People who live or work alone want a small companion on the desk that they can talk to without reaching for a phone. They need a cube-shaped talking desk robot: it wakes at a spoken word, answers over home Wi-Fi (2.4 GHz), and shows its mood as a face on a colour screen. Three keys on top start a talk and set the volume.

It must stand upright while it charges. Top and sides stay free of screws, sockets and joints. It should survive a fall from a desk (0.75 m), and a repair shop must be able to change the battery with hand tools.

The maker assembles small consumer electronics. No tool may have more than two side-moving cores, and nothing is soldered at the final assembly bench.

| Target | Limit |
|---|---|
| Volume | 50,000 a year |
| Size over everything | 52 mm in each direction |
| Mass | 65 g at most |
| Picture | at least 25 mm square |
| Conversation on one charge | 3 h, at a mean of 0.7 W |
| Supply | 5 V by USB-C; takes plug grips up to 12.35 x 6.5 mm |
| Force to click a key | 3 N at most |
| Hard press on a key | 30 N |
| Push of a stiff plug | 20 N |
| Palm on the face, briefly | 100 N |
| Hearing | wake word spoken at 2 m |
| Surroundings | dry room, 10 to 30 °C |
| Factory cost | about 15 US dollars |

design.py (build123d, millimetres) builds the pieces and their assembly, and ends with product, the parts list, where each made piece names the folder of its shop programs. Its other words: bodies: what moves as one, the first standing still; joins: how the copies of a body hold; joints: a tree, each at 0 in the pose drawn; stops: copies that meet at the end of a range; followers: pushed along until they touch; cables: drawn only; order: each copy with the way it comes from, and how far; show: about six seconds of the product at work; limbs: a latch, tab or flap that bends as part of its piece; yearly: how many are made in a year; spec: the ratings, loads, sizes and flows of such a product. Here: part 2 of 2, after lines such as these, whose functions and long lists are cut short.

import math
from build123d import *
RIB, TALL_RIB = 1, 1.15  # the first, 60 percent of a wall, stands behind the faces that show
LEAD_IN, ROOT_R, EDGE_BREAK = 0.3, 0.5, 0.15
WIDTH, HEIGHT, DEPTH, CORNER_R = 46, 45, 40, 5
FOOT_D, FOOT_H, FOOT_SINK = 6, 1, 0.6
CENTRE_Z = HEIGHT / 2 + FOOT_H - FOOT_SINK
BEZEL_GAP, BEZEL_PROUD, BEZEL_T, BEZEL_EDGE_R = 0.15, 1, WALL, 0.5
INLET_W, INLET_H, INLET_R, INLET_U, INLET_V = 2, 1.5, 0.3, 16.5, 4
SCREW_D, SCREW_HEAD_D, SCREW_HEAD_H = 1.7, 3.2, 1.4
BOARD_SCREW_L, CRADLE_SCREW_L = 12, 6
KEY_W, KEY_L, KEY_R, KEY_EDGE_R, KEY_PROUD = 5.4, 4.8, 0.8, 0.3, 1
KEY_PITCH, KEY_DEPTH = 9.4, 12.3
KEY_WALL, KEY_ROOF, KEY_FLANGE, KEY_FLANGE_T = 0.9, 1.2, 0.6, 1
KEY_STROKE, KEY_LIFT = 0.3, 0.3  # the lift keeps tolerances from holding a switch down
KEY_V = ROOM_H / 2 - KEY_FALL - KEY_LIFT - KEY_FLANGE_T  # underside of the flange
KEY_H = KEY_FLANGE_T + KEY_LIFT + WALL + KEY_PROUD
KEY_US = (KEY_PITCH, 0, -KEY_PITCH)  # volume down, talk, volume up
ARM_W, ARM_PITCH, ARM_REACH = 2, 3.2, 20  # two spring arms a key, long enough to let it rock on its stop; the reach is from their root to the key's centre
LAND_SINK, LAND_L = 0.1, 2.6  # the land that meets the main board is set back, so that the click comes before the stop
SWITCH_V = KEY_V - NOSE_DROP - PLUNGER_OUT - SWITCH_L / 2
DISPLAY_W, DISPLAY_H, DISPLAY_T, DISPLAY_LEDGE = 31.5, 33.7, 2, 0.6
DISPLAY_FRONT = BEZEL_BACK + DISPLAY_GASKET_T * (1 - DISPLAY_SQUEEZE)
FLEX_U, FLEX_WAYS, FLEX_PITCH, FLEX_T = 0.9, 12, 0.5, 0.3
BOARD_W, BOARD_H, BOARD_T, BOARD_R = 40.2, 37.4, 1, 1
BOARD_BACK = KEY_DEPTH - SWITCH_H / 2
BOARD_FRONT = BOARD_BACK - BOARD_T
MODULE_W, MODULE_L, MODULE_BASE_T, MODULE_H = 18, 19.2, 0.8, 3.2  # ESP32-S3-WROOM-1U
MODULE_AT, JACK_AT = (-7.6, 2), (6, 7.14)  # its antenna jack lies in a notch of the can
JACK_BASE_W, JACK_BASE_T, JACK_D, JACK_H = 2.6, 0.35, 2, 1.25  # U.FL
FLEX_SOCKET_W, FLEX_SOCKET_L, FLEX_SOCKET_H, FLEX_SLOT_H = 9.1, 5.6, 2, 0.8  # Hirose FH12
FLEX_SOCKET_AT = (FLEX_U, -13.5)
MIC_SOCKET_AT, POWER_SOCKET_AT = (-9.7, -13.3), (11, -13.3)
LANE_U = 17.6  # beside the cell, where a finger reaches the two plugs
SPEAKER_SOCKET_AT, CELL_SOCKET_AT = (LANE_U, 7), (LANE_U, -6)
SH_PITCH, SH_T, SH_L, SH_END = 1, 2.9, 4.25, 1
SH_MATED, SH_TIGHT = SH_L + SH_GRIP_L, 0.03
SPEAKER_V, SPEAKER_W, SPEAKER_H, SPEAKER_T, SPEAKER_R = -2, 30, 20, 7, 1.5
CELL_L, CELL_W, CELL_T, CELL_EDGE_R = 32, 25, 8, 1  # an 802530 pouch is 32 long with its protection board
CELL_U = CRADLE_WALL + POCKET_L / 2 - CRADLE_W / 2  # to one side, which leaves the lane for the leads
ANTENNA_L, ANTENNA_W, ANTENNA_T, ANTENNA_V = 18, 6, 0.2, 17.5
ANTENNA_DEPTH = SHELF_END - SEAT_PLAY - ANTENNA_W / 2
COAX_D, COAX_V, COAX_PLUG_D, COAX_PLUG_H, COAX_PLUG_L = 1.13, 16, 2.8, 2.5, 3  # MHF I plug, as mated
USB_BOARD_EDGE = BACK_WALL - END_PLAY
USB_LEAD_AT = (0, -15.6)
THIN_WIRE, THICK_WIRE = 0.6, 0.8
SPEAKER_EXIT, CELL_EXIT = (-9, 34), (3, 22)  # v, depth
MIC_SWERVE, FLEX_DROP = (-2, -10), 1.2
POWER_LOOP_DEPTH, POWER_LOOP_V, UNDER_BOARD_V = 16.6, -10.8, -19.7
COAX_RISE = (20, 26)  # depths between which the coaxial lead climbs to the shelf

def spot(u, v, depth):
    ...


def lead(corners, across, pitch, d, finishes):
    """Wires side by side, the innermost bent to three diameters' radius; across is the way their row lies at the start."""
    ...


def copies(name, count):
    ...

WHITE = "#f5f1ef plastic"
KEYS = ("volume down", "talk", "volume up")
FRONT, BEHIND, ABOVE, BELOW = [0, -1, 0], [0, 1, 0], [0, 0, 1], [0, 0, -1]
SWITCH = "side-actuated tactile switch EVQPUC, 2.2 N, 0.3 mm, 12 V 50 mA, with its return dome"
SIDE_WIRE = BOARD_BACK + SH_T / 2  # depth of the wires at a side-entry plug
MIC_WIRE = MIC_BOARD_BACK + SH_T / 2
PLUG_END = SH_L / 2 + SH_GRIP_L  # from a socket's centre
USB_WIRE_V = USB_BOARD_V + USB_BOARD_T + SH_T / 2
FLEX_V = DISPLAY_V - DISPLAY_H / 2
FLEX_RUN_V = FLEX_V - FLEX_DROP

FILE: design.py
COAX_U, COAX_START_V = MODULE_AT[0] + JACK_AT[0], MODULE_AT[1] + JACK_AT[1] + COAX_PLUG_L
COAX_DEPTH, FEED_V = BOARD_BACK + MODULE_BASE_T + (COAX_PLUG_H + JACK_H) / 2, ANTENNA_V + ANTENNA_T + COAX_D / 2


def key_angle(drop, depth):
    """How far a key turns about its arms' root when it drops so far at that depth."""
    return math.degrees(drop / (KEY_DEPTH + ARM_REACH - depth))


KEY_STOP = key_angle(KEY_V + LAND_SINK - BOARD_H / 2, BOARD_FRONT)
KEY_RAISED = -key_angle(KEY_LIFT, KEY_DEPTH - KEY_L / 2 - KEY_FLANGE)

product = {
    "name": "Cube AI voice companion robot",
    "yearly": 50000,
    "pieces": {
        "Shell": {"folder": "shell", "material": "ABS", "finish": WHITE},
        "Bezel": {"folder": "bezel", "material": "ABS", "finish": WHITE},
        "Key strip": {"folder": "key_strip", "material": "PC", "finish": WHITE},
        "Key pad": {"folder": "key_pad", "material": "silicone", "finish": "white rubber"},
        "Carrier": {"folder": "carrier", "material": "ABS", "finish": "dark grey plastic"},
        "Cradle": {"folder": "cradle", "material": "ABS", "finish": "dark grey plastic"},
        "Microphone seal": {"folder": "microphone_seal", "material": "silicone", "finish": "black rubber"},
        "Microphone mesh": {"folder": "microphone_mesh", "material": "fabric", "finish": "black fabric"},
        "Mesh rim": {"folder": "mesh_rim", "material": "PET", "finish": "black plastic"},
        "Display gasket": {"folder": "display_gasket", "material": "foam", "finish": "black foam"},
        "Speaker gasket": {"folder": "speaker_gasket", "material": "foam", "finish": "black foam"},
        "Cell pad": {"folder": "cell_pad", "material": "foam", "finish": "black foam"},
        "Cell insulator": {"folder": "cell_insulator", "material": "PET", "finish": "#d9a520 plastic"},
        "Cell cushion": {"folder": "cell_cushion", "material": "foam", "finish": "black foam"},
        "Main board": {"folder": "main_board", "material": "FR4", "finish": "green plastic"},
        "Microphone board": {"folder": "microphone_board", "material": "FR4", "finish": "green plastic"},
        "Socket board": {"folder": "socket_board", "material": "FR4", "finish": "green plastic"},
        "Display": {"bought": "1.54 inch IPS display 240 x 240, ST7789, 3.3 V 0.15 W, LED backlight, 12-way flex", "finish": "#040405 plastic", "grams": 4},
        "Speaker": {"bought": "boxed speaker 2030, 8 ohm 1 W, with adhesive back and lead", "finish": "black plastic", "grams": 5},
        "Cell": {"bought": "lithium-polymer pouch cell 802530, 3.7 V 600 mAh, 32 long with protection board and 10k NTC thermistor", "finish": "aluminium", "grams": 12},
        "Processor module": {"bought": "Wi-Fi module ESP32-S3-WROOM-1U-N16R8, 3.3 V 0.4 W", "finish": "nickel", "grams": 2.2},
        "Antenna": {"bought": "self-adhesive flex antenna 18 x 6, 2.4 GHz, with 1.13 coaxial lead", "finish": "black plastic", "grams": 0.15},
        "Antenna plug": {"bought": "coaxial plug I-PEX MHF I", "finish": "brass", "grams": 0.05},
        "Microphone": {"bought": "MEMS microphone Knowles SPH0641LU4H-1, PDM, bottom port, 3.3 V", "finish": "brass", "grams": 0.03},
        "Switch": {"bought": SWITCH, "finish": "nickel", "grams": 0.06},
        "Switch plunger": {"bought": SWITCH, "finish": "black plastic", "grams": 0.01},
        "USB receptacle": {"bought": "USB-C receptacle TYPE-C-31-M-12, 16 pins, 5 V 3 A", "finish": "stainless steel", "grams": 0.7},
        "Flex socket": {"bought": "FPC socket Hirose FH12-12S-0.5SH", "finish": "#d8c9a8 plastic", "grams": 0.15},
        "Speaker socket": {"bought": "socket JST BM02B-SRSS-TB, 1 A", "finish": "#ece4d0 plastic", "grams": 0.06},
        "Cell socket": {"bought": "socket JST BM03B-SRSS-TB, 1 A", "finish": "#ece4d0 plastic", "grams": 0.08},
        "Power socket": {"bought": "socket JST SM04B-SRSS-TB, 1 A", "finish": "#ece4d0 plastic", "grams": 0.1},
        "Microphone socket": {"bought": "socket JST SM05B-SRSS-TB, 1 A", "finish": "#ece4d0 plastic", "grams": 0.12},
        "Speaker plug": {"bought": "plug JST SHR-02V-S, 1 A", "finish": "white plastic", "grams": 0.04},
        "Cell plug": {"bought": "plug JST SHR-03V-S, 1 A", "finish": "white plastic", "grams": 0.05},
        "Power plug": {"bought": "plug JST SHR-04V-S, 1 A", "finish": "white plastic", "grams": 0.06},
        "Microphone plug": {"bought": "plug JST SHR-05V-S, 1 A", "finish": "white plastic", "grams": 0.07},
        "Board screw": {"bought": f"TAPPING {SCREW_D}x{BOARD_SCREW_L}"},
        "Cradle screw": {"bought": f"TAPPING {SCREW_D}x{CRADLE_SCREW_L}"},
        "Foot": {"bought": f"FOOT {FOOT_D}x{FOOT_H}", "finish": "white rubber"},
    },
    "bodies": {
        "frame": ["Shell-1"],
        **{f"{key} plunger": [plunger] for key, plunger in zip(KEYS, copies("Switch plunger", 3))},
    },
    "joins": [
        ["Key strip-1", "Shell-1", "glue"],
        *[[pad, "Key strip-1", "press"] for pad in copies("Key pad", 3)],
        ["Antenna-1", "Cradle-1", "glue"],
        ["Speaker-1", "Cradle-1", "glue"],
        ["Display gasket-1", "Bezel-1", "glue"],
        ["Speaker gasket-1", "Shell-1", "glue"],
        ["Cell pad-1", "Cradle-1", "glue"],
        ["Cell-1", "Cell pad-1", "glue"],
        ["Cell insulator-1", "Cell-1", "glue"],
        ["Cell cushion-1", "Cell insulator-1", "glue"],
        *[[rim, "Bezel-1", "glue"] for rim in copies("Mesh rim", 2)],
        *[[mesh, rim, "glue"] for mesh, rim in zip(copies("Microphone mesh", 2), copies("Mesh rim", 2))],
        *[[foot, "Shell-1", "glue"] for foot in copies("Foot", 4)],
        *[[part, "Microphone board-1", "solder"] for part in (*copies("Microphone", 2), "Microphone socket-1")],
        *[[part, "Socket board-1", "solder"] for part in ("USB receptacle-1", "Power socket-1")],
        *[[part, "Main board-1", "solder"] for part in (*copies("Switch", 3), "Processor module-1", "Flex socket-1", "Microphone socket-2",
                                                        "Power socket-2", "Speaker socket-1", "Cell socket-1")],
        *[[f"{name} plug-{k}", f"{name} socket-{k}", "press"]
          for name, k in (("Microphone", 1), ("Microphone", 2), ("Power", 1), ("Power", 2), ("Speaker", 1), ("Cell", 1))],
        ["Antenna plug-1", "Processor module-1", "press"],
    ],
    # Each key bends its two arms. It clicks the switch through its pad, and a harder press lands its flange on the main board's edge.
    "limbs": [
        {"name": key, "of": "Key strip-1", "with": [f"Key pad-{k}"], "at": list(spot(u, KEY_V + KEY_FLANGE_T / 2, KEY_DEPTH + ARM_REACH)), "axis": [1, 0, 0],
         "range": [KEY_RAISED, KEY_STOP], "box": [[-u - KEY_PITCH / 2, -KEY_L, -RIB], [-u + KEY_PITCH / 2, ARM_REACH - ROOT_R, KEY_H + RIB]]} for k, (key, u) in enumerate(zip(KEYS, KEY_US), 1)
    ],
    "joints": [
        {"name": f"{key} switch", "type": "slide", "on": "frame", "moves": f"{key} plunger", "at": list(spot(u, SWITCH_V, KEY_DEPTH)), "axis": ABOVE,
         "range": [-KEY_STROKE, 0]} for key, u in zip(KEYS, KEY_US)
    ],
    "followers": [{"joint": f"{key} switch", "between": [f"Switch plunger-{k}", f"Key pad-{k}"], "toward": 1} for k, key in enumerate(KEYS, 1)],
    "stops": [
        *[{"joint": key, "at": angle, "between": [key, other]} for key in KEYS for angle, other in ((KEY_RAISED, "Shell-1"), (KEY_STOP, "Main board-1"))],
        *[{"joint": f"{key} switch", "at": -KEY_STROKE, "between": [f"Switch plunger-{k}", f"Switch-{k}"]} for k, key in enumerate(KEYS, 1)],
    ],
    # Rails
    #   VBUS   5 V from the USB-C receptacle through the socket board's 1 A fuse and the 4-way power lead (with USB data); the BQ24232 limits it to 0.5 A
    #   VBAT   3.7 V from the protected cell through its 3-way lead (plus, thermistor, minus), 0.9 A at the peak; charged at 145 mA with what the loads leave over, up to 43 °C on the thermistor
    #   VSYS   4.4 V from the BQ24232, or else VBAT; 0.9 A at the peak, of which the cell gives all above 0.5 A; feeds the amplifier and the converter
    #   +3V3   0.6 A from the TLV62569 step-down converter (rated 2 A); feeds processor, display and microphones
    #          USB power or the talk key starts it, the processor holds it on, and a capacitor holds it for 1.5 s through a restart
    # Loads and inputs
    #   speaker       8 ohm, 0.8 W at most (0.45 A at the peak), from the MAX98357A through its 2-way lead
    #   display       SPI from the processor and about 40 mA of backlight from an N-MOSFET, through the 12-way flex
    #   microphones   PDM to the processor through the 5-way lead
    #   antenna       from the processor's jack through its coaxial lead
    #   keys          three switches on the main board, to the processor's inputs; talk and volume up together reset it without firmware
    # The processor pauses the charge during a conversation, so the case holds no more than about 0.9 W whether it talks or charges.
    "cables": [
        *lead([(FLEX_U, FLEX_V, DISPLAY_FRONT + DISPLAY_T / 2), (FLEX_U, FLEX_RUN_V, DISPLAY_FRONT + DISPLAY_T / 2), (FLEX_U, FLEX_RUN_V, BOARD_BACK + FLEX_SLOT_H),
               (*FLEX_SOCKET_AT, BOARD_BACK + FLEX_SLOT_H)], (1, 0, 0), FLEX_PITCH, FLEX_T, ["#c47a16"] * FLEX_WAYS),
        *lead([(0, INLET_V - PLUG_END, MIC_WIRE), (0, MIC_SWERVE[0], MIC_WIRE), (MIC_SOCKET_AT[0], MIC_SWERVE[1], MIC_WIRE), (MIC_SOCKET_AT[0], UNDER_BOARD_V, MIC_WIRE),
               (MIC_SOCKET_AT[0], UNDER_BOARD_V, SIDE_WIRE), (MIC_SOCKET_AT[0], MIC_SOCKET_AT[1] - PLUG_END, SIDE_WIRE)],
              (-1, 0, 0), SH_PITCH, THIN_WIRE, ["black", "red", "yellow", "black", "blue"]),
        *lead([(0, USB_WIRE_V, USB_BOARD_EDGE + USB_LEAD_AT[1] - PLUG_END), (0, USB_WIRE_V, POWER_LOOP_DEPTH), (0, POWER_LOOP_V, POWER_LOOP_DEPTH),
               (POWER_SOCKET_AT[0], POWER_LOOP_V, POWER_LOOP_DEPTH), (POWER_SOCKET_AT[0], UNDER_BOARD_V, POWER_LOOP_DEPTH), (POWER_SOCKET_AT[0], UNDER_BOARD_V, SIDE_WIRE),
               (POWER_SOCKET_AT[0], POWER_SOCKET_AT[1] - PLUG_END, SIDE_WIRE)], (1, 0, 0), SH_PITCH, THIN_WIRE, ["red", "green", "white", "black"]),
        *lead([(SPEAKER_W / 2, *SPEAKER_EXIT), (LANE_U, *SPEAKER_EXIT), (*SPEAKER_SOCKET_AT, SPEAKER_EXIT[1]), (*SPEAKER_SOCKET_AT, BOARD_BACK + SH_MATED)],
              (0, 1, 0), SH_PITCH, THICK_WIRE, ["red", "black"]),
        *lead([(CELL_U + CELL_L / 2, *CELL_EXIT), (LANE_U, *CELL_EXIT), (*CELL_SOCKET_AT, CELL_EXIT[1]), (*CELL_SOCKET_AT, BOARD_BACK + SH_MATED)],
              (0, 1, 0), SH_PITCH, THICK_WIRE, ["red", "white", "black"]),
        *lead([(COAX_U, COAX_START_V, COAX_DEPTH), (COAX_U, COAX_V, COAX_DEPTH), (COAX_U, COAX_V, COAX_RISE[0]), (-KEY_PITCH / 2, FEED_V, COAX_RISE[1]),
               (-KEY_PITCH / 2, FEED_V, ANTENNA_DEPTH)], (1, 0, 0), 0, COAX_D, ["grey"]),
    ],
    "order": [
        {"group": "microphones", "steps": [
            {"put": ["Microphone board-1"]},
            {"put": [*copies("Microphone", 2), "Microphone socket-1"], "from": BEHIND, "travel": 10},
            {"put": ["Microphone plug-1"], "from": BELOW, "travel": 10}]},
        {"group": "controller", "steps": [
            {"put": ["Main board-1"]},
            {"put": ["Processor module-1", "Flex socket-1", "Microphone socket-2", "Power socket-2", "Speaker socket-1", "Cell socket-1"], "from": BEHIND, "travel": 10},
            *[{"put": [f"Switch-{k}", f"Switch plunger-{k}"], "from": BEHIND, "travel": 10} for k in (1, 2, 3)]]},
        {"group": "inlet", "steps": [
            {"put": ["Socket board-1"]},
            {"put": ["USB receptacle-1", "Power socket-1"], "from": ABOVE, "travel": 10}]},
        {"group": "back", "steps": [
            {"put": ["Cradle-1"]},
            {"put": ["Cell pad-1"], "from": FRONT, "travel": 25},
            {"put": ["Cell-1"], "from": FRONT, "travel": 25},
            {"put": ["Cell insulator-1"], "from": FRONT, "travel": 15},
            {"put": ["Cell cushion-1"], "from": FRONT, "travel": 15},
            {"put": ["Speaker-1"], "from": BEHIND, "travel": 15},
            {"put": ["@inlet"], "from": BEHIND, "travel": 25},
            {"put": ["Power plug-1"], "from": FRONT, "travel": 15}]},
        {"group": "keys", "steps": [
            {"put": ["Key strip-1"]},
            {"put": copies("Key pad", 3), "from": BELOW, "travel": 8}]},
        {"group": "case", "steps": [
            {"put": ["Shell-1"]},
            {"put": ["Speaker gasket-1"], "from": FRONT, "travel": 45},
            {"put": ["@keys"], "path": [[0, 0, -5], [0, -DEPTH, 0]]}]},
        {"put": ["Bezel-1"]},
        {"put": copies("Mesh rim", 2), "from": BEHIND, "travel": 15},
        {"put": copies("Microphone mesh", 2), "from": BEHIND, "travel": 15},
        {"put": ["Display gasket-1"], "from": BEHIND, "travel": 15},
        {"put": ["Display-1"], "from": BEHIND, "travel": 15},
        {"put": copies("Microphone seal", 2), "from": BEHIND, "travel": 15},
        {"put": ["@microphones"], "from": BEHIND, "travel": 15},
        {"put": ["Carrier-1"], "from": BEHIND, "travel": 15},
        {"put": ["@controller"], "from": BEHIND, "travel": 15},
        {"put": ["Antenna plug-1"], "from": BEHIND, "travel": 10},
        {"put": ["@back"], "from": BEHIND, "travel": 15},
        {"put": copies("Board screw", 4), "from": BEHIND, "travel": 35},
        # Both ends of every lead are now on the chassis, and each socket is open to the side or below; the cell is plugged last.
        {"put": ["Antenna-1"], "from": ABOVE, "travel": 5},
        {"put": ["Microphone plug-2", "Power plug-2"], "from": BELOW, "travel": 6},
        {"put": ["Speaker plug-1"], "path": [[0, 4, 0], [-6, 0, 0]]},
        {"put": ["Cell plug-1"], "path": [[0, 4, 0], [-6, 0, 0]]},
        {"put": ["@case"], "from": BEHIND, "travel": 45},
        {"put": copies("Cradle screw", 4), "from": BEHIND, "travel": 15},
        {"put": copies("Foot", 4), "from": BELOW, "travel": 8},
    ],
    "show": [
        {"move": {"talk": KEY_STOP}, "seconds": 0.6},
        {"light": True, "seconds": 0.6},
        {"move": {"talk": 0}, "seconds": 0.6},
        *[{"move": {key: to}, "seconds": 0.7} for key in ("volume up", "volume down", "talk") for to in (KEY_STOP, 0)],
    ],
    "spec": {
        "size": [WIDTH, DEPTH + BEZEL_PROUD, CENTRE_Z + KEY_V + KEY_H],
        "grams": 55,
        "volts": 5,
        "watts": 0.7,
        "run_hours": 3,
        "work": [{"drive": key, "by": "finger", "out": f"{key} switch", "travel": KEY_STROKE, "newtons": 2.2} for key in KEYS],
        # A hard press on a key, a stiff plug, and a palm on the face
        "loads": [{"on": "Key strip-1", "at": list(spot(0, KEY_V + KEY_H, KEY_DEPTH)), "newtons": 30, "way": BELOW}, {"on": "USB receptacle-1", "newtons": 20, "way": FRONT},
                  {"on": "Bezel-1", "newtons": 100, "way": BEHIND}],
    },
}
